# Bench motor for chain robots

## Who needs it, and why
Research groups that develop folding chain robots order one or two of these from us at a time. Before they fold a joint into a chain, they want to run and probe its motor and electronics in the open.

## Product
A very small stepping motor with its drive electronics, laid out flat on a bench board.

## Goals
- Turn the next chain module, 3.5 g on a 13 mm arm: 0.49 N mm running, 1 N mm in short peaks
- Up to 10 rpm, endless, both ways
- At least 300 steps a turn
- Hold at least 1 N mm with the supply off
- Angle readable by eye; the turning part lifts off by hand
- Places on the circuit for a second motor's drive, and an outlet that passes the bus to a next module

## Constraints
- Supply: the chain's 29 V bus (±1%), from a 1 A bench supply; no more than 45 mA mean at top speed
- Commands: one serial line at 5 V, sharing the supply's ground lead
- Motor, and each group of electronics: within an 11 mm circle, as the later joint needs
- Height over the bench: 6.5 mm at most
- Plan: 90 x 60 mm at most, without leads
- Mass: 12 g at most without leads, because torque is checked on a light balance
- Dry laboratory, 15 to 30 °C

## Volume and cost
- 10 a year
- Parts and labour under €900 each, with no tooling to write off

## Making
We have a general precision workshop: sheet metal, grinding, printing, turning, welding, milling and electronics assembly. Castings, mouldings, circuit boards, magnets, springs and surface treatment can be bought from the usual suppliers.

# The design

## What the joint asks of the motor

The module needs 0.0035 kg × 9.81 × 13 mm = 0.45 N mm, so the 0.49 N mm rating leaves little for friction. I add the drag of the motor's own seat, about 0.05 N mm, and design for 0.54 N mm running and 1.05 N mm peak.

The hard part is holding with the supply off inside an 11 mm circle and 6.5 mm of height.

| Option | At the brief's limits | Result |
|---|---|---|
| Direct-drive stepper | Holds its rated torque only with current | Fails the unpowered hold |
| 6 mm stepper with gearhead | About 16 mm long: too tall standing, too long lying | Fails the size |
| Wobble motor with plain electromagnets | Lets go when current stops | Fails the unpowered hold |
| Wobble motor with switchable permanent magnets | Flat; current only while stepping | Chosen |

Each of four arms carries an NdFeB and an Alnico magnet side by side under one coil. A short pulse reverses only the Alnico. That switches the arm on or off, and it stays so. Between steps, two neighbouring arms are on and clamp a steel ring. Pulsing the phases in turn rolls the ring from tip to tip, and it creeps round because its bore is larger than the stator.

## Ring outside, stator inside

Torque passes by friction. At 1 T over a tip's 4.8 mm², the pull is B²A/2μ0 = 1.9 N. While one arm switches, a single tip must carry the load: 1.9 N × 0.15 × 4 mm = 1.14 N mm. With the rotor inside the magnets, the lever shrinks to about 2 mm and the torque to 0.6 N mm, short of the peak. So the ring runs outside: 8.0 mm bore, 9.8 mm outside, 3.0 mm high.

## How much larger the bore should be

The bore is 0.075 mm larger than the 7.925 mm stator. That gives 8.0 / 0.075 = 107 orbits a turn, four steps each: 427 steps of 0.84°, or 71 a second at 10 rpm.

- Above 0.107 mm there are fewer than 300 steps a turn.
- At 0.05 mm, top speed takes 107 pulses a second. At an estimated 11 mJ each that is 40 mA, and the logic's 6 mA brings it over 45 mA.

Only one phase is pulsed per step, for the same reason: pulsing both would take about 60 mA.

Core, magnets and tips are ground or lapped to ±0.003 mm before gluing, with 0.005 mm bond lines. The stator then comes out within 0.025 mm. It is measured, and the ring's reamer is chosen between 7.97 and 8.03 mm to suit. Nothing on the stator is ground after gluing.

## Arms and coils

A magnet pair is 2.2 mm square and 1.5 mm long. The coil is 37.5 turns of 0.1 mm copper, about 0.8 ohm. Alnico 5 reverses at 50 kA/m and I want three times that. I estimate 22.4 kA/m per ampere, so it takes 150 / 22.4 = 6.7 A. With the motor at 85 °C I estimate 7.6 A from the capacitors on the circuit alone.

While a coil is wound, its wire must pass the finished neighbour, which reaches 1.54 mm to the side. The coils therefore begin 1.64 mm from the axis, and the 2.8 mm square core sets the magnets out to 1.4 mm, so that they lie mostly under their coils.

A brass pedestal lifts the stator 1.1 mm off the circuit, which leaves 0.67 mm under the coils. The ring rests on a plain phenolic bushing and is located sideways by the tips alone, so it lifts off. A shallow tick in its top face shows the angle against a scale on the board.

## A circuit in four round islands

Four islands of 9.4 mm hold the processor, the capacitor bank and two driver groups. A round tab under the motor takes the coil ends on pads between the arms, open to an iron from above. A spare tab serves a second motor; one transistor package of its drive is left unfitted.

A 1 A supply can't give the pulse, so three stacks of two 1206 capacitors stand beside the switches. Laid flat, the six would cover 31 mm² of a 69 mm² island; stacked they cover 15 mm² and stand 4.35 mm over the bench.

The circuit lies glued flat, so folding polyimide would cost more and gain nothing here. It is 0.3 mm FR4. Its 0.15 mm slits are too fine for a router, so the outline is laser-cut.

## The board underneath

The circuit covers about 54 x 31 mm. A 75 x 50 x 1.6 mm carrier leaves room to tape the leads. At 1.4 g/cm³, phenolic laminate weighs 8.4 g; FR4 would weigh 11 g and put the whole over 12 g.

The scale is engraved in the carrier round the ring: 23 marks 15° apart, filled with white paint, with longer ones at the quarter turns. The neck of the motor's tab covers the place of the 24th and serves as zero. The marks end 6.0 mm from the axis, clear of the islands.

## Pieces

| Piece | Material | Process, and what it asks |
|---|---|---|
| Carrier | Phenolic laminate | Routed, drilled and engraved; flat outline, one hole, marks 0.1 mm deep |
| Flex circuit | FR4 | Etched, laser-cut, reflowed; parts on top only |
| Pedestal | Brass C360 | Turned; all diameters on one axis |
| Bushing | Phenolic laminate | Routed from 0.8 mm sheet; pressed face kept as seat |
| Stator core | Mild steel S235 | Milled, drilled, four seats ground |
| Pole tip, 4 | Mild steel S235 | Milled; seat and crown ground |
| Coil, 4 | Copper | Wound on the arm, set with heat |
| Rotor | Mild steel S235 | Turned and reamed in one chucking; tick milled |

Magnets are bought cut to size and lapped in pairs. The NdFeB is SH grade, good to 150 °C. Capacitors, semiconductors, tape and the warning label are bought too.

## Leads and a shared ground

Three 0.55 mm leads bring 29 V, ground and commands to a supply tail, and tape takes their pull off the pads. Each leaves its pad sideways, so no bare end crosses another pad. A second tail passes the bus on. Two free leads on the capacitor bank serve as probes. Both start at its plus end, so their open ends are live at 29 V and each needs an insulating cap, which isn't in the model yet.

Each pulse lifts the shared ground by an estimated 3 to 4 V. The commands therefore pass an RC filter and run at 1200 baud.

## Assembly and service

1. Solder the capacitor block to the circuit, and glue the circuit to the carrier.
2. Glue the pedestal through the tab into the carrier.
3. Glue core, magnets and tips in a nest. Leave 24 hours, measure, then wind the coils.
4. Glue the stator on the pedestal and solder the coil tails.
5. Glue the bushing round the tab and lower the ring onto it.
6. Solder the supply leads and tape them down. Stick the warning label beside the ring.

For service the ring lifts off, which gives an iron more room at the coil joints. The stator is glued together and glued down, so it isn't made to be repaired.

## Check against the brief

- **0.49 N mm running, 1 N mm peak:** to be tested. One tip should carry 1.14 N mm against 1.05, a thin margin that rests on a friction of 0.15. The ring has no fixing for a load, so the test needs an arm glued to it; with the board on edge to lift a weight, only the magnets keep the ring on.
- **10 rpm, endless, both ways:** to be tested. No stop limits the turn, but the ring may slip at speed, and there is no encoder to notice it.
- **300 steps a turn:** met by geometry, 427; about 355 if the bore is at the top of H7.
- **Unpowered hold of 1 N mm:** to be tested; estimate 2 N mm.
- **Readable angle, ring off by hand:** met; the ring lifts off, and its tick is read from straight above against the marks on the board. By the tick alone the angle could be judged only roughly.
- **Second drive and bus outlet:** met as places; the second drive needs one more package.
- **29 V ±1%:** missed, for want of a current limiter. The high-side switches bear 30 V and see up to 29.3 V, which leaves 0.7 V for any overshoot at plugging in. I took them for their small size, but one that breaks down can stay on, and a 1 A supply then overheats the coils. Before release, a fixed 34 mA limiter must go between the bus and the capacitor bank, with the outlet and the logic's 6 mA taken ahead of it, because each pulse then drains much of the bank. That leaves a pulse only the bank's own 7.6 A: whether the arms still switch at 10 rpm, and whether the limiter finds room and bears 29.3 V × 34 mA = 1 W if a switch sticks, has still to be worked out and tested.
- **45 mA mean:** to be tested; estimate 33 to 37 mA.
- **5 V serial on the shared ground:** to be tested.
- **11 mm circle:** met; ring 9.8 mm, islands 9.4 mm without the strips that join them.
- **6.5 mm height:** met; 5.6 mm over the coils.
- **90 x 60 mm:** met; 78 x 50 mm, with the tape 3 mm past one edge.
- **12 g:** met by calculation, about 10.5 g.
- **15 to 30 °C:** to be tested. I expect about 85 °C in the motor at top speed. There is no thermal cut-out, so the supply's limit must be set to 40 mA until the limiter is in. Bare steel burns fingers within seconds from about 55 °C, and the ring is lifted by hand. A label beside the ring therefore carries the hot-surface sign and says to let the ring cool first.
- **€900 at 10 a year:** not costed; parts and hours, with the gluing nest and the reamers, have to be added up before release. FR4, mild steel, bought magnets and the absence of moulds serve it.

The model that follows doesn't have the limiter yet.

design.py (build123d, millimetres) builds the pieces and their assembly, and ends with product, the parts list, where each made piece names the folder of its shop programs. Its other words: bodies: what moves as one, the first standing still; joins: how the copies of a body hold; joints: a tree, each at 0 in the pose drawn; lifts_off: kept on by its weight, or free to be pulled out; cables: drawn only; order: each copy with the way it comes from, and how far; show: about six seconds of the product at work; in_place: wound, tied or threaded where it sits; yearly: how many are made in a year; spec: the ratings, loads, sizes and flows of such a product; drives: what moves each axis; tools: tool points with their payload.

FILE: design.py
"""Electropermanent wobble stepper on its flex circuit, laid out flat on a bench carrier.

Each of four stator arms holds an NdFeB and an Alnico magnet under one coil. A pulse reverses the
Alnico alone and so switches the arm on or off for good. Two live arms clamp the iron ring; pulsing
the two phases in turn rolls it from tip to tip, and it creeps round by the difference of diameters.
"""

import math

from build123d import *


def place(origin, angle, along, across=0.0):
    """The point (along, across) of a frame that stands at origin, turned by angle."""
    cos, sin = math.cos(math.radians(angle)), math.sin(math.radians(angle))
    return (origin[0] + along * cos - across * sin, origin[1] + along * sin + across * cos)


# Carrier: paper phenolic board stock
CARRIER_LENGTH, CARRIER_WIDTH, CARRIER_THICK = 75, 50, 1.6
SEAT_D = 2.2  # drilled for the pedestal's spigot
SCALE_STEPS, SCALE_ROOT = 24, 5.1  # marks engraved round the ring, from just outside it
SCALE_LONG, SCALE_SHORT, SCALE_LINE, SCALE_DEPTH = 0.9, 0.5, 0.2, 0.1  # the long ones at the quarter turns

FLEX_THICK = 0.3
ISLAND_D = 9.4
ISLAND_PITCH = 15.5  # across either neck
ISLAND_BLEND = 2.0
NECK_WIDTH = 2.3
BANK_NECK_ANGLE = 42.5
STRIP_WIDTH, STRIP_SPAN, STRIP_ANGLE = 2.0, 33.4, 3.5
FREE_TAIL_REACH, FREE_TAIL_ANGLE = 23.6, 53
SUPPLY_TAIL_REACH, SUPPLY_TAIL_ANGLE = 9.8, BANK_NECK_ANGLE + 90
FORK_WIDTH, FORK_REACH = 4.4, 5.8  # where strip and free tail part round a tongue of their island
TONGUE_WIDTH, TONGUE_REACH, TONGUE_GAP = 1.8, 4.1, 0.5
SLIT = 0.15  # frees a strap from inside its island's rim; too fine for a router, so the outline is to be laser-cut
BANK_SLIT_ROOTS, PROCESSOR_SLIT_ROOTS = (2.4, 2.5), (3.0, 4.5)  # beside the tongue, beside the fork
DRIVER_SLIT_ROOT = 2.5
SCREW_HOLE_D, SCREW_HOLE_AT = 0.6, 3.4  # clears a #0000-160 screw
TAB_REACH, TAB_NECK_WIDTH = 10.4, 1.8
TAB_SIDE, TAB_ACROSS, TAB_HOLE_D = 6.6, 7.8, 2.3
TAB_NOTCH_WIDTH, TAB_NOTCH_DEPTH = 1.0, 0.9
SPARE_TAB_ANGLE = 43
MOTOR_TAB_ANGLE, MOTOR_TAB_D = -7, 8.4  # round, so that its pads can lie between the arms

BANK = (-21.2, -3.05)  # island of the pulse capacitors and the common half-bridge
DRIVER = place(BANK, BANK_NECK_ANGLE, ISLAND_PITCH)  # island of the two phase half-bridges
SPARE = place(BANK, STRIP_ANGLE, STRIP_SPAN, ISLAND_PITCH / 2)  # the same again, for a second motor
PROCESSOR = place(BANK, STRIP_ANGLE, STRIP_SPAN, -ISLAND_PITCH / 2)
SUPPLY_ROOT = place(BANK, BANK_NECK_ANGLE, ISLAND_PITCH / 2)
MOTOR = place(DRIVER, MOTOR_TAB_ANGLE, TAB_REACH)
SPARE_TAB = place(SPARE, SPARE_TAB_ANGLE, TAB_REACH)

# Solder pads and supply
SUPPLY_VOLTS = 29  # the chain's motor bus
SUPPLY_PADS = {"VM": (-2.2, 0.44), "GND": (-1.2, 0.44), "RX": (-0.6, 0), "+5V": (-1.2, -0.44), "TX": (-1.85, -0.44)}  # from a tail's end
PAD_D = 0.5
COIL_PAD = (2.9, 2.2)  # along an arm, and to either side of it: open to an iron from above, 0.4 clear of the winding
SPARE_PAD = (2.7, 1.4)  # the same on the spare tab, drawn in from its edge

# Pulse capacitors: three stacks of 1206 ceramics, soldered into one block by hand and then onto two common bars
CAPACITOR_LENGTH, CAPACITOR_WIDTH, CAPACITOR_OVERSIZE = 3.2, 1.6, 0.2
CAPACITOR_THICK, CAPACITOR_THIN, CAPACITOR_CAP, CAPACITOR_PLATING, CAPACITOR_EDGE = 1.6, 0.85, 0.5, 0.03, 0.12
STACKS, BANK_MIDDLE = 3, (0.25, -1.55)
BANK_WIDTH, BANK_HEIGHT = STACKS * CAPACITOR_WIDTH, CAPACITOR_THICK + CAPACITOR_THIN

ROTOR_D, ROTOR_BORE, ROTOR_HEIGHT = 9.8, 8.0, 3.0  # the bore is reamed H7
ROTOR_LEAD_IN, ROTOR_LEAD_IN_LENGTH = 0.3, 0.6
ROTOR_PROUD = 0.2  # above the tips, so that they face the middle of the plain bore and don't draw the ring off its seat
INDEX_RADIUS, INDEX_DEPTH, INDEX_ANGLE = 0.75, 0.2, 96  # the tick that the turn is read by, engraved here

BUSHING_D, BUSHING_BORE, BUSHING_THICK, BUSHING_LEAD_IN = ROTOR_D, MOTOR_TAB_D + 0.1, 0.8, 0.15
ARCH_WIDTH, ARCH_HEIGHT = TAB_NECK_WIDTH + 0.2, FLEX_THICK + 0.05

# Stator
ARMS, ARM_ANGLE = 4, MOTOR_TAB_ANGLE + 45
WOBBLE = 0.075  # bore less stator diameter
STATOR_D = ROTOR_BORE - WOBBLE
CORE_SIDE, CORE_HOLE_D = 2.8, 0.6
ARM_WIDTH = 2.2
ARM_HEIGHT = 2.2
ARM_EDGE = 0.3  # spares the wire's enamel
MAGNET_LENGTH, BOND_LINE = 1.5, 0.005  # thin epoxy between ground faces, closed by the magnets' own pull
# Core, magnets and tips are each ground or lapped to +-FACE_TOLERANCE before gluing, and nothing is cut afterwards. With its bond lines the stator
# comes out within 0.025 at worst; it is measured, and the ring's reamer is chosen from 7.97 to 8.03 to leave WOBBLE
FACE_TOLERANCE = 0.003
MAGNET_MIDDLE = CORE_SIDE / 2 + BOND_LINE + MAGNET_LENGTH / 2
TIP_ROOT = MAGNET_MIDDLE + MAGNET_LENGTH / 2 + BOND_LINE

# Coil: self-bonding wire, wound on the arm and set with heat. Each layer is a turn shorter and lies in the grooves of the last, so it needs no cheeks
WIRE_D, COIL_PITCH, LAYER_STEP = 0.1, 0.12, 0.105  # the copper, the wire over its enamel, and the rise of a layer
LAYER_TURNS = (11, 10, 9, 7.5)
COIL_LENGTH = (LAYER_TURNS[0] + 1) * COIL_PITCH
COIL_BUILD = COIL_PITCH + (len(LAYER_TURNS) - 1) * LAYER_STEP
COIL_ROOM = 0.1  # for the wire to pass a finished neighbour as it is wound; the finished coils lie over 0.4 apart
COIL_ROOT = ARM_WIDTH / 2 + COIL_BUILD + COIL_ROOM
COIL_END = COIL_ROOT + COIL_LENGTH
TAIL_BEND = 0.2
COIL_OHMS = 0.8  # 0.36 m of wire

# Heights above the bench
FLEX_TOP = CARRIER_THICK + FLEX_THICK
ROTOR_BOTTOM = CARRIER_THICK + BUSHING_THICK
STATOR_BOTTOM = ROTOR_BOTTOM + ROTOR_HEIGHT - ROTOR_PROUD - ARM_HEIGHT
ARM_MIDDLE = STATOR_BOTTOM + ARM_HEIGHT / 2

# At rest the third and fourth arm are on, and clamp the ring off centre against the near edges of their crowns
CLAMP_ANGLE = 180 / ARMS - math.degrees(math.asin(ARM_WIDTH / STATOR_D))
RING = place(MOTOR, ARM_ANGLE + 180 / ARMS, WOBBLE / 2 / math.cos(math.radians(CLAMP_ANGLE)))

PEDESTAL_D, PEDESTAL_HEIGHT = CORE_SIDE, STATOR_BOTTOM - FLEX_TOP
SPIGOT_D, SPIGOT_LENGTH, SPIGOT_CHAMFER = SEAT_D - 0.05, FLEX_TOP - 0.2, 0.3
PIN_D, PIN_LENGTH, PIN_CHAMFER = CORE_HOLE_D - 0.04, 1.2, 0.1

# Lead wires, and the tape that takes their pull off the pads
LEAD_D, BARE_D = 0.55, 0.25  # 30 AWG
STRIPPED, JOINT_D, JOINT_LENGTH = 0.8, 0.4, 0.25
TAPE_AT, TAPE_ANGLE = (-32.5, 12.6), -24  # on the wires, and along them
TAPE_WIDTH, TAPE_LENGTH, TAPE_THICK = 12, 15, 0.06
TAPE_MIDDLE, TAPE_SKEW = (-1.5, 2.5), 39
TAPE_BRIDGE, TAPE_RAMP = 4.2, 1.2

# Hot-surface label, on the bare carrier beside the ring
LABEL_AT = (-1, 18.5)
LABEL_LENGTH, LABEL_WIDTH, LABEL_THICK = 28, 9, 0.1

ON_FLOOR = (Align.CENTER, Align.CENTER, Align.MIN)
OUTWARD = (Align.MIN, Align.CENTER)


def make_carrier():
    with BuildPart() as carrier:
        Box(CARRIER_LENGTH, CARRIER_WIDTH, CARRIER_THICK, align=ON_FLOOR)
        with Locations(MOTOR):
            Hole(SEAT_D / 2)
        # the scale counts from the tab's neck, which covers the place of its first mark
        with BuildSketch(Plane.XY.offset(CARRIER_THICK)):
            for step in range(1, SCALE_STEPS):
                angle = MOTOR_TAB_ANGLE + 180 + step * 360 / SCALE_STEPS
                with Locations(Location(place(MOTOR, angle, SCALE_ROOT), angle)):
                    Rectangle(SCALE_SHORT if step % (SCALE_STEPS // 4) else SCALE_LONG, SCALE_LINE, align=OUTWARD)
        extrude(amount=-SCALE_DEPTH, mode=Mode.SUBTRACT)
    return carrier.part


def spare_tab_outline():
    """The terminal tab for a second motor. It fits the rotor's bore, with notches for two standoffs; its neck comes from -x."""
    with BuildSketch() as tab:
        Rectangle(TAB_SIDE, TAB_SIDE, rotation=45)
        Circle(TAB_ACROSS / 2, mode=Mode.INTERSECT)
        with PolarLocations(TAB_ACROSS / 2, 2, start_angle=90):
            SlotOverall(2 * TAB_NOTCH_DEPTH, TAB_NOTCH_WIDTH, mode=Mode.SUBTRACT)
    return tab.sketch


def flex_outline():
    spare_tab = spare_tab_outline()
    with BuildSketch() as flex:
        # two pairs of islands, each joined by a neck
        with Locations(BANK, DRIVER, SPARE, PROCESSOR):
            Circle(ISLAND_D / 2)
        with Locations(Location(BANK, BANK_NECK_ANGLE), Location(PROCESSOR, STRIP_ANGLE + 90)):
            Rectangle(ISLAND_PITCH, NECK_WIDTH, align=OUTWARD)
        necks = flex.edges().filter_by(GeomType.LINE)
        fillet([corner for side in necks for corner in side.vertices()], ISLAND_BLEND)
        # supply tail
        with Locations(Location(SUPPLY_ROOT, SUPPLY_TAIL_ANGLE)):
            Rectangle(SUPPLY_TAIL_REACH, STRIP_WIDTH, align=OUTWARD)
        # long strip and free tail, each with its fork
        for island, angle, reach, roots in (
            (BANK, STRIP_ANGLE, STRIP_SPAN, BANK_SLIT_ROOTS),
            (PROCESSOR, FREE_TAIL_ANGLE, FREE_TAIL_REACH, PROCESSOR_SLIT_ROOTS),
        ):
            with Locations(Location(island, angle)):
                Rectangle(reach, STRIP_WIDTH, align=OUTWARD)
                Rectangle(FORK_REACH, FORK_WIDTH, align=OUTWARD)
                for root, end, between in zip(roots, (TONGUE_REACH, FORK_REACH), (TONGUE_WIDTH, FORK_WIDTH)):
                    with Locations((root, 0)), GridLocations(0, between + SLIT, 1, 2):
                        Rectangle(end - root, SLIT, align=OUTWARD, mode=Mode.SUBTRACT)
                with Locations((TONGUE_REACH, 0)):
                    Rectangle(TONGUE_GAP, TONGUE_WIDTH + 2 * SLIT, align=OUTWARD, mode=Mode.SUBTRACT)
                with GridLocations(2 * SCREW_HOLE_AT, 0, 2, 1):
                    Circle(SCREW_HOLE_D / 2, mode=Mode.SUBTRACT)
        # the two motor tabs on their necks
        with Locations(MOTOR):
            Circle(MOTOR_TAB_D / 2)
        with Locations(Location(SPARE_TAB, SPARE_TAB_ANGLE)):
            add(spare_tab)
        for island, angle in ((DRIVER, MOTOR_TAB_ANGLE), (SPARE, SPARE_TAB_ANGLE)):
            with Locations(Location(island, angle)):
                Rectangle(TAB_REACH, TAB_NECK_WIDTH, align=OUTWARD)
                with Locations((DRIVER_SLIT_ROOT, 0)), GridLocations(0, TAB_NECK_WIDTH + SLIT, 1, 2):
                    Rectangle(ISLAND_D / 2 - DRIVER_SLIT_ROOT, SLIT, align=OUTWARD, mode=Mode.SUBTRACT)
                with Locations((TAB_REACH, 0)):
                    Circle(TAB_HOLE_D / 2, mode=Mode.SUBTRACT)
                with Locations((0, 0), (0, -SCREW_HOLE_AT)):
                    Circle(SCREW_HOLE_D / 2, mode=Mode.SUBTRACT)
    return flex.sketch


def make_flex_circuit():
    outline = flex_outline()
    with BuildPart() as flex:
        extrude(outline, FLEX_THICK)
    return flex.part


def make_capacitor(thick):
    """Size 1206, with its plated end caps."""
    with BuildPart() as capacitor:
        with BuildSketch(Plane.YZ):
            with Locations((0, thick / 2)):
                RectangleRounded(CAPACITOR_WIDTH - 2 * CAPACITOR_PLATING, thick - 2 * CAPACITOR_PLATING, CAPACITOR_EDGE)
        extrude(amount=CAPACITOR_LENGTH / 2 - CAPACITOR_CAP, both=True)
        with BuildSketch(Plane.YZ.offset(-CAPACITOR_LENGTH / 2), Plane.YZ.offset(CAPACITOR_LENGTH / 2 - CAPACITOR_CAP)):
            with Locations((0, thick / 2)):
                RectangleRounded(CAPACITOR_WIDTH, thick, CAPACITOR_EDGE)
        extrude(amount=CAPACITOR_CAP)
    return capacitor.part


def make_bushing():
    """The ring lies on its top; the tab's neck comes in under it from -x."""
    with BuildPart() as bushing:
        Cylinder(BUSHING_D / 2, BUSHING_THICK, align=ON_FLOOR)
        Hole(BUSHING_BORE / 2)
        chamfer(bushing.edges().filter_by(GeomType.CIRCLE).group_by(Axis.Z)[0].sort_by(SortBy.RADIUS)[0], BUSHING_LEAD_IN)
        Box(BUSHING_D, ARCH_WIDTH, ARCH_HEIGHT, align=(Align.MAX, Align.CENTER, Align.MIN), mode=Mode.SUBTRACT)
    return bushing.part


def make_pedestal():
    with BuildPart() as pedestal:
        Cylinder(PEDESTAL_D / 2, PEDESTAL_HEIGHT, align=ON_FLOOR)
        with Locations((0, 0, -SPIGOT_LENGTH)):
            Cylinder(SPIGOT_D / 2, SPIGOT_LENGTH, align=ON_FLOOR)
        with Locations((0, 0, PEDESTAL_HEIGHT)):
            Cylinder(PIN_D / 2, PIN_LENGTH, align=ON_FLOOR)
        chamfer(pedestal.edges().filter_by(GeomType.CIRCLE).sort_by(Axis.Z)[0], SPIGOT_CHAMFER)
        chamfer(pedestal.edges().filter_by(GeomType.CIRCLE).sort_by(Axis.Z)[-1], PIN_CHAMFER)
    return pedestal.part


def make_stator_core():
    with BuildPart() as core:
        Box(CORE_SIDE, CORE_SIDE, ARM_HEIGHT, align=ON_FLOOR)
        Hole(CORE_HOLE_D / 2)
    return core.part


def make_magnet():
    """Half an arm, with its north pole at +x. The NdFeB and the Alnico lie with their flat sides together."""
    with BuildPart() as magnet:
        Box(MAGNET_LENGTH, ARM_WIDTH / 2, ARM_HEIGHT, align=(Align.CENTER, Align.MIN, Align.CENTER))
        fillet(magnet.edges().filter_by(Axis.X).group_by(Axis.Y)[-1], ARM_EDGE)
    return magnet.part


def make_pole_tip():
    """Drawn about the motor's axis; the ring rolls on its crown."""
    with BuildPart() as tip:
        with BuildSketch(Plane.YZ.offset(TIP_ROOT)):
            RectangleRounded(ARM_WIDTH, ARM_HEIGHT, ARM_EDGE)
        extrude(amount=STATOR_D / 2)
        Cylinder(STATOR_D / 2, 2 * ARM_HEIGHT, rotation=(0, 0, 180), mode=Mode.INTERSECT)
    return tip.part


def coil_tail(side):
    """Where an end of the wire leaves the arm's flank, where it meets the flex, and its pad: the start on side -1, the finish on side 1."""
    layer = len(LAYER_TURNS) - 1 if side > 0 else 0
    along = COIL_END - (layer / 2 + 1) * COIL_PITCH if side > 0 else COIL_END
    across = side * (ARM_WIDTH / 2 + COIL_PITCH / 2 + layer * LAYER_STEP)
    floor = FLEX_TOP + WIRE_D / 2 - ARM_MIDDLE
    return Vector(along, across, 0), Vector(along, across, floor), Vector(COIL_PAD[0], side * COIL_PAD[1], floor)


def make_coil():
    """Drawn about the motor's axis, with both tails. Only the turns on its outside are drawn singly"""
    layers = [
        [(COIL_END - (layer / 2 + turn + 0.5) * COIL_PITCH, ARM_WIDTH / 2 + COIL_PITCH / 2 + layer * LAYER_STEP) for turn in range(math.ceil(turns) + 1)]
        for layer, turns in enumerate(LAYER_TURNS)
    ]
    first, *middle, last = layers
    with BuildPart() as coil:
        with BuildSketch(Plane.YZ, mode=Mode.PRIVATE) as arm:
            RectangleRounded(ARM_WIDTH, ARM_HEIGHT, ARM_EDGE)
        with BuildSketch():
            Polygon(first[-1], first[0], last[0], last[-1], align=None)
            with Locations(*first, *last, *[layer[end] for layer in middle for end in (0, -1)]):
                Circle(WIRE_D / 2)
        sweep(path=arm.sketch.wire())
        for side in (-1, 1):
            with BuildLine() as tail:
                FilletPolyline(*coil_tail(side), radius=TAIL_BEND)
            with BuildSketch(Plane(coil_tail(side)[0])):
                Circle(WIRE_D / 2)
            sweep(path=tail.wire())
    return coil.part


def make_rotor():
    with BuildPart() as rotor:
        Cylinder(ROTOR_D / 2, ROTOR_HEIGHT, align=ON_FLOOR)
        Hole(ROTOR_BORE / 2)
        Cone(ROTOR_BORE / 2 + ROTOR_LEAD_IN, ROTOR_BORE / 2, ROTOR_LEAD_IN_LENGTH, align=ON_FLOOR, mode=Mode.SUBTRACT)
        with BuildSketch(Plane.XZ):
            with Locations((0, ROTOR_HEIGHT + INDEX_RADIUS - INDEX_DEPTH)):
                Circle(INDEX_RADIUS)
        extrude(amount=-ROTOR_D, mode=Mode.SUBTRACT)
    return rotor.part


def make_tape():
    """A strip that lies askew over the three wires, which run along x."""
    bridge, foot = TAPE_BRIDGE / 2, TAPE_BRIDGE / 2 + TAPE_RAMP
    underside = [(-TAPE_LENGTH, 0), (-foot, 0), (-bridge, LEAD_D), (bridge, LEAD_D), (foot, 0), (TAPE_LENGTH, 0)]
    with BuildPart() as tape:
        with BuildSketch(Plane.YZ):
            Polygon(*underside, *[(y, z + TAPE_THICK) for y, z in reversed(underside)], align=None)
        extrude(amount=TAPE_LENGTH, both=True)
        with Locations(TAPE_MIDDLE):
            Box(TAPE_WIDTH, TAPE_LENGTH, 4 * LEAD_D, rotation=(0, 0, TAPE_SKEW), mode=Mode.INTERSECT)
    return tape.part


def make_label():
    with BuildPart() as label:
        Box(LABEL_LENGTH, LABEL_WIDTH, LABEL_THICK, align=ON_FLOOR)
    return label.part


ARM_ANGLES = [ARM_ANGLE + arm * 360 / ARMS for arm in range(ARMS)]
STACK_ROWS = [BANK_MIDDLE[1] + ((STACKS - 1) / 2 - stack) * CAPACITOR_WIDTH for stack in range(STACKS)]

if __name__ == "__main__":
    magnet, tip, coil = make_magnet(), make_pole_tip(), make_coil()
    arms = [Location((*MOTOR, ARM_MIDDLE), angle) for angle in ARM_ANGLES]
    thick, thin = make_capacitor(CAPACITOR_THICK), make_capacitor(CAPACITOR_THIN)
    stacks = [Location((*place(BANK, STRIP_ANGLE, BANK_MIDDLE[0], row), FLEX_TOP), STRIP_ANGLE) for row in STACK_ROWS]
    # The NdFeB's north pole points out and in by turns, so that flux closes through two live arms and the ring
    assembly = Compound(children=[
        Location((0, 0, 0)) * make_carrier(),  # Carrier-1
        Location((0, 0, CARRIER_THICK)) * make_flex_circuit(),  # Flex circuit-1
        *[stack * thick for stack in stacks],  # Pulse capacitor
        *[stack * Location((0, 0, CAPACITOR_THICK)) * thin for stack in stacks],  # Thin pulse capacitor
        Location((*MOTOR, FLEX_TOP)) * make_pedestal(),  # Pedestal-1
        Location((*MOTOR, STATOR_BOTTOM), ARM_ANGLE) * make_stator_core(),  # Stator core-1
        *[arm * Location((MAGNET_MIDDLE, 0, 0), (0, 180 * k, 0)) * magnet for k, arm in enumerate(arms)],  # NdFeB magnet
        *[arm * Location((MAGNET_MIDDLE, 0, 0), (180, 0, 0)) * magnet for arm in arms],  # Alnico magnet
        *[arm * coil for arm in arms],  # Coil
        *[arm * tip for arm in arms],  # Pole tip
        Location((*MOTOR, CARRIER_THICK), MOTOR_TAB_ANGLE) * make_bushing(),  # Bushing-1
        Location((*RING, ROTOR_BOTTOM), INDEX_ANGLE - 90) * make_rotor(),  # Rotor-1
        Location((*TAPE_AT, CARRIER_THICK), TAPE_ANGLE) * make_tape(),  # Tape-1
        Location((*LABEL_AT, CARRIER_THICK)) * make_label(),  # Label-1
    ])


def outward(angle):
    return [*place((0, 0), angle, 1), 0]


def cable(d, finish, points):
    """A wire through points that all stand still; it passes each in the direction of its neighbours."""
    before, after = [points[0], *points[:-1]], [*points[1:], points[-1]]
    ways = [list((Vector(b) - Vector(a)).normalized()) for a, b in zip(before, after)]
    return {"d": d, "finish": finish, "through": [["stator", list(point), way] for point, way in zip(points, ways)]}


def supply_lead(pad, leaves, finish, run):
    """The wire, its stripped end and its solder joint. It leaves its pad sideways, at an angle to the tail, and so passes over no other pad."""
    along, across = SUPPLY_PADS[pad]
    start = place(SUPPLY_ROOT, SUPPLY_TAIL_ANGLE, SUPPLY_TAIL_REACH + along, across)

    def end(length, d):
        return (*place(start, SUPPLY_TAIL_ANGLE + leaves, length), FLEX_TOP + d / 2)

    return [
        cable(LEAD_D, finish, [end(STRIPPED, LEAD_D), end(2 * STRIPPED, LEAD_D), *run]),
        cable(BARE_D, "tin", [end(0, BARE_D), end(STRIPPED, LEAD_D)]),
        cable(JOINT_D, "tin", [end(-JOINT_LENGTH / 2, JOINT_D), end(JOINT_LENGTH / 2, JOINT_D)]),
    ]


def coil_joint(angle, side):
    """The solder that joins the end of a coil's tail to its pad."""
    _, foot, pad = coil_tail(side)
    ends = (pad - (pad - foot).normalized() * JOINT_LENGTH / 2, pad)
    return cable(BARE_D, "tin", [(*place(MOTOR, angle, end.X, end.Y), FLEX_TOP + BARE_D / 2) for end in ends])


def on_bank(side, across, above=0.0):
    """A point on the top edge of the pulse capacitors, from the middle of their block: side 1 is their plus end."""
    return (*place(BANK, STRIP_ANGLE, BANK_MIDDLE[0] + side * (CAPACITOR_LENGTH - LEAD_D) / 2, BANK_MIDDLE[1] + across), FLEX_TOP + BANK_HEIGHT + above)


TAPED = CARRIER_THICK + LEAD_D / 2

product = {
    "name": "Electropermanent wobble stepper module, bench prototype",
    "yearly": 10,
    "pieces": {
        "Carrier": {"folder": "carrier", "material": "phenolic laminate", "finish": "#b98f3c plastic"},
        "Flex circuit": {"folder": "flex_circuit", "material": "FR4", "finish": "#80500f plastic"},
        "Pedestal": {"folder": "pedestal", "material": "brass C360", "finish": "brass"},
        "Bushing": {"folder": "bushing", "material": "phenolic laminate", "finish": "black plastic"},
        "Stator core": {"folder": "stator_core", "material": "mild steel S235", "finish": "steel"},
        "Pole tip": {"folder": "pole_tip", "material": "mild steel S235", "finish": "steel"},
        "Coil": {"folder": "coil", "material": "copper", "finish": "copper"},
        "Rotor": {"folder": "rotor", "material": "mild steel S235", "finish": "steel"},
        "NdFeB magnet": {"bought": f"NdFeB N42SH block magnet 1.1 x 2.2 x {MAGNET_LENGTH} +-{FACE_TOLERANCE}, lapped, north face marked", "material": "sintered NdFeB", "finish": "nickel", "grams": 0.027},
        "Alnico magnet": {"bought": f"Alnico 5 block magnet 1.1 x 2.2 x {MAGNET_LENGTH} +-{FACE_TOLERANCE}, lapped with its NdFeB", "material": "Alnico 5", "finish": "blackened steel", "grams": 0.026},
        "Pulse capacitor": {"bought": "ceramic capacitor 1206 10 uF 50 V X5R, GRM31CR61H106KA12", "material": "ceramic", "finish": "#4a4034 plastic", "grams": 0.045},
        "Thin pulse capacitor": {"bought": "ceramic capacitor 1206 4.7 uF 50 V X5R, GRM319R61H475KA12", "material": "ceramic", "finish": "#4a4034 plastic", "grams": 0.024},
        "Tape": {"bought": "clear adhesive tape 12 mm", "material": "PET", "finish": "clear", "grams": 0.012},
        "Label": {"bought": f"printed adhesive label {LABEL_LENGTH} x {LABEL_WIDTH} mm, hot-surface sign and 'Let the ring cool before lifting it'", "material": "PET", "finish": "#f2c100 plastic", "grams": 0.035},
    },
    "bodies": {"stator": ["Carrier-1"], "rotor": ["Rotor-1"]},
    "joins": [
        ["Flex circuit-1", "Carrier-1", "glue"],
        ["Tape-1", "Carrier-1", "glue"],
        ["Label-1", "Carrier-1", "glue"],
        ["Pedestal-1", "Carrier-1", "glue"],
        ["Bushing-1", "Carrier-1", "glue"],
        ["Stator core-1", "Pedestal-1", "glue"],
        *[[f"Pulse capacitor-{stack}", other, "solder"] for stack in range(1, STACKS + 1) for other in ("Flex circuit-1", f"Thin pulse capacitor-{stack}")],
        *[
            [f"{magnet}-{arm}", other, "glue"]
            for arm in range(1, ARMS + 1)
            for magnet in ("NdFeB magnet", "Alnico magnet")
            for other in ("Stator core-1", f"Pole tip-{arm}", f"Coil-{arm}")
        ],
    ],
    # The ring rests on the bushing by its weight, which drags by 0.05 N mm with the payload on it, and two live tips clamp it sideways with 2 N each.
    "joints": [{"name": "rotor", "type": "hinge", "on": "stator", "moves": "rotor", "at": [*RING, ARM_MIDDLE], "axis": [0, 0, 1], "lifts_off": True}],
    # ROTOR_BORE / WOBBLE = 107 orbits a turn, four steps an orbit, 71 steps a second at top speed.
    # The live arms hold the ring with 2 N mm and no power, so no brake is fitted.
    "drives": [{"joint": "rotor", "by": ["Pole tip-3", "Rotor-1"], "rated": 0.00049, "peak": 0.001, "speed": 60, "brake": False}],
    # The bench ring carries nothing; the payload is the chain module that this motor lifts
    "tools": [{"on": "Rotor-1", "at": [*place(RING, INDEX_ANGLE, ROTOR_D / 2), ARM_MIDDLE], "payload_kg": 0.0035}],
    # Supply: 29 V +-1% from a 1 A bench supply with 100 uF or more at its output, by the red and the blue wire; 33 to 37 mA at top speed
    # Both wires run on for 1 m, twisted. Their 0.7 ohm damps the ceramic bank, so that it doesn't overshoot even if they are plugged in live
    # The supply's limit is set to 40 mA. Top speed leaves 0.5 W in the motor (85 C); no command or stuck switch can leave over 0.7 W (110 C)
    # Logic: 5 V, 6 mA, from an emitter follower on the bank island; the orange wire brings the serial commands, at 5 V and 1200 baud
    # Their return is the blue wire, which each pulse lifts, so they reach the processor through an RC filter on the driver island
    # Motor: three half-bridges (A and B on the driver island, COM on the bank island) pulse one phase at a time for 60 us, through the tab's neck
    # and the coils' tails. The low sides bear 40 V and 20 A, the high sides 30 V and 25 A; these see 29 V at rest and 27 V as a pulse ends.
    # The bank's 44 uF shrink to 9 at 29 V. With the supply's capacitor behind it, a pulse takes 11 mJ and peaks at 10.7 A and 235 kA/m cold,
    # 9.3 A and 205 kA/m at 85 C; the bank alone gives 7.6 A and 170 kA/m at 85 C. Alnico 5 reverses at 50 kA/m
    # There is no encoder, brake or stop button: with the supply off the ring stays held.
    "cables": [
        *supply_lead("VM", 45, "#c0281e plastic", [(-24.6, 7.9, TAPED + 0.15), (-29.2, 9.5, TAPED), (-33.9, 11.4, TAPED), (-39.1, 13.5, TAPED), (-42.6, 12.9, 1.2), (-47.1, 10.9, LEAD_D / 2)]),
        *supply_lead("GND", 33, "#1f6a9a plastic", [(-25.6, 9.8, TAPED), (-30, 12.2, TAPED), (-36.5, 15.3, TAPED), (-39.8, 15.0, TAPED), (-43.7, 13.9, 1.1), (-47.8, 12.9, LEAD_D / 2)]),
        *supply_lead("RX", 30, "#d8542a plastic", [(-25.2, 10.4, TAPED), (-30, 12.9, TAPED), (-36.5, 15.95, TAPED), (-39.8, 15.65, TAPED), (-43.8, 14.6, 1.1), (-47.8, 13.5, LEAD_D / 2)]),
        *[cable(LEAD_D, "tin", [on_bank(side, way * (BANK_WIDTH - LEAD_D) / 2) for way in (1, -1)]) for side in (1, -1)],  # beads of solder along the stacks' ends
        cable(WIRE_D, "copper", [on_bank(1, CAPACITOR_WIDTH), (-19.0, -1.2, 3.8), (-19.4, 1.6, 2.7), (-21.8, 4.8, 2.6), (-23.6, 7.7, 2.7), (-23.6, 9.3, 2.7), (-22.8, 10.1, 2.7)]),
        cable(LEAD_D, "white plastic", [on_bank(1, 0, LEAD_D), (-20.4, -6.6, 4.9), (-23.6, -10.9, 4.0), (-27.8, -12.7, 3.0), (-33.6, -13.8, 2.2), (-38.2, -12.8, 2.0), (-41.2, -11.2, 2.0)]),
        cable(BARE_D, "tin", [(-41.2, -11.2, 2.0), (-41.0, -10.1, 2.0), (-40.3, -9.3, 2.0), (-39.7, -9.9, 2.0), (-40.4, -10.9, 2.1)]),
        *[coil_joint(angle, side) for angle in ARM_ANGLES for side in (1, -1)],
    ],
    "order": [
        {"put": ["Carrier-1"]},
        {"group": "circuit", "steps": [
            {"put": ["Flex circuit-1"]},
            {"group": "bank", "steps": [
                {"put": [f"{piece}-{stack}"], "from": [0, 0, 1], "travel": 5}
                for piece in ("Pulse capacitor", "Thin pulse capacitor")
                for stack in range(1, STACKS + 1)
            ]},
            {"put": ["@bank"], "from": [0, 0, 1], "travel": 10},
        ]},
        {"put": ["@circuit"], "from": [0, 0, 1], "travel": 10},
        {"put": ["Pedestal-1"], "from": [0, 0, 1], "travel": 10},
        {"group": "stator", "steps": [
            # The core goes on the pin of the gluing nest, whose four channels guide magnets and tips to it; the marked faces point out and in by turns
            {"put": ["Stator core-1"]},
            *[
                {"put": [f"{piece}-{arm}"], "from": outward(angle), "travel": 6}
                for piece in ("NdFeB magnet", "Alnico magnet", "Pole tip")
                for arm, angle in enumerate(ARM_ANGLES, 1)
            ],
            # After 24 hours the cross is lifted out, measured and wound; the tails are tinned before they are cut to length
            *[{"put": [f"Coil-{arm}"], "in_place": "wound"} for arm in range(1, ARMS + 1)],
        ]},
        {"put": ["@stator"], "from": [0, 0, 1], "travel": 10},
        # The tails come down on their pads, and are soldered from above before bushing and ring go on; the supply wires before the tape
        {"put": ["Bushing-1"], "from": [0, 0, 1], "travel": 10},
        {"put": ["Rotor-1"], "from": [0, 0, 1], "travel": 10},
        {"put": ["Tape-1"], "from": [0, 0, 1], "travel": 10},
        {"put": ["Label-1"], "from": [0, 0, 1], "travel": 10},
    ],
    "show": [{"move": {"rotor": 210}, "seconds": 4, "steady": True}, {"move": {"rotor": 120}, "seconds": 2, "steady": True}],
    "spec": {"grams": 10.5, "size": [None, CARRIER_WIDTH, None], "volts": SUPPLY_VOLTS},
}
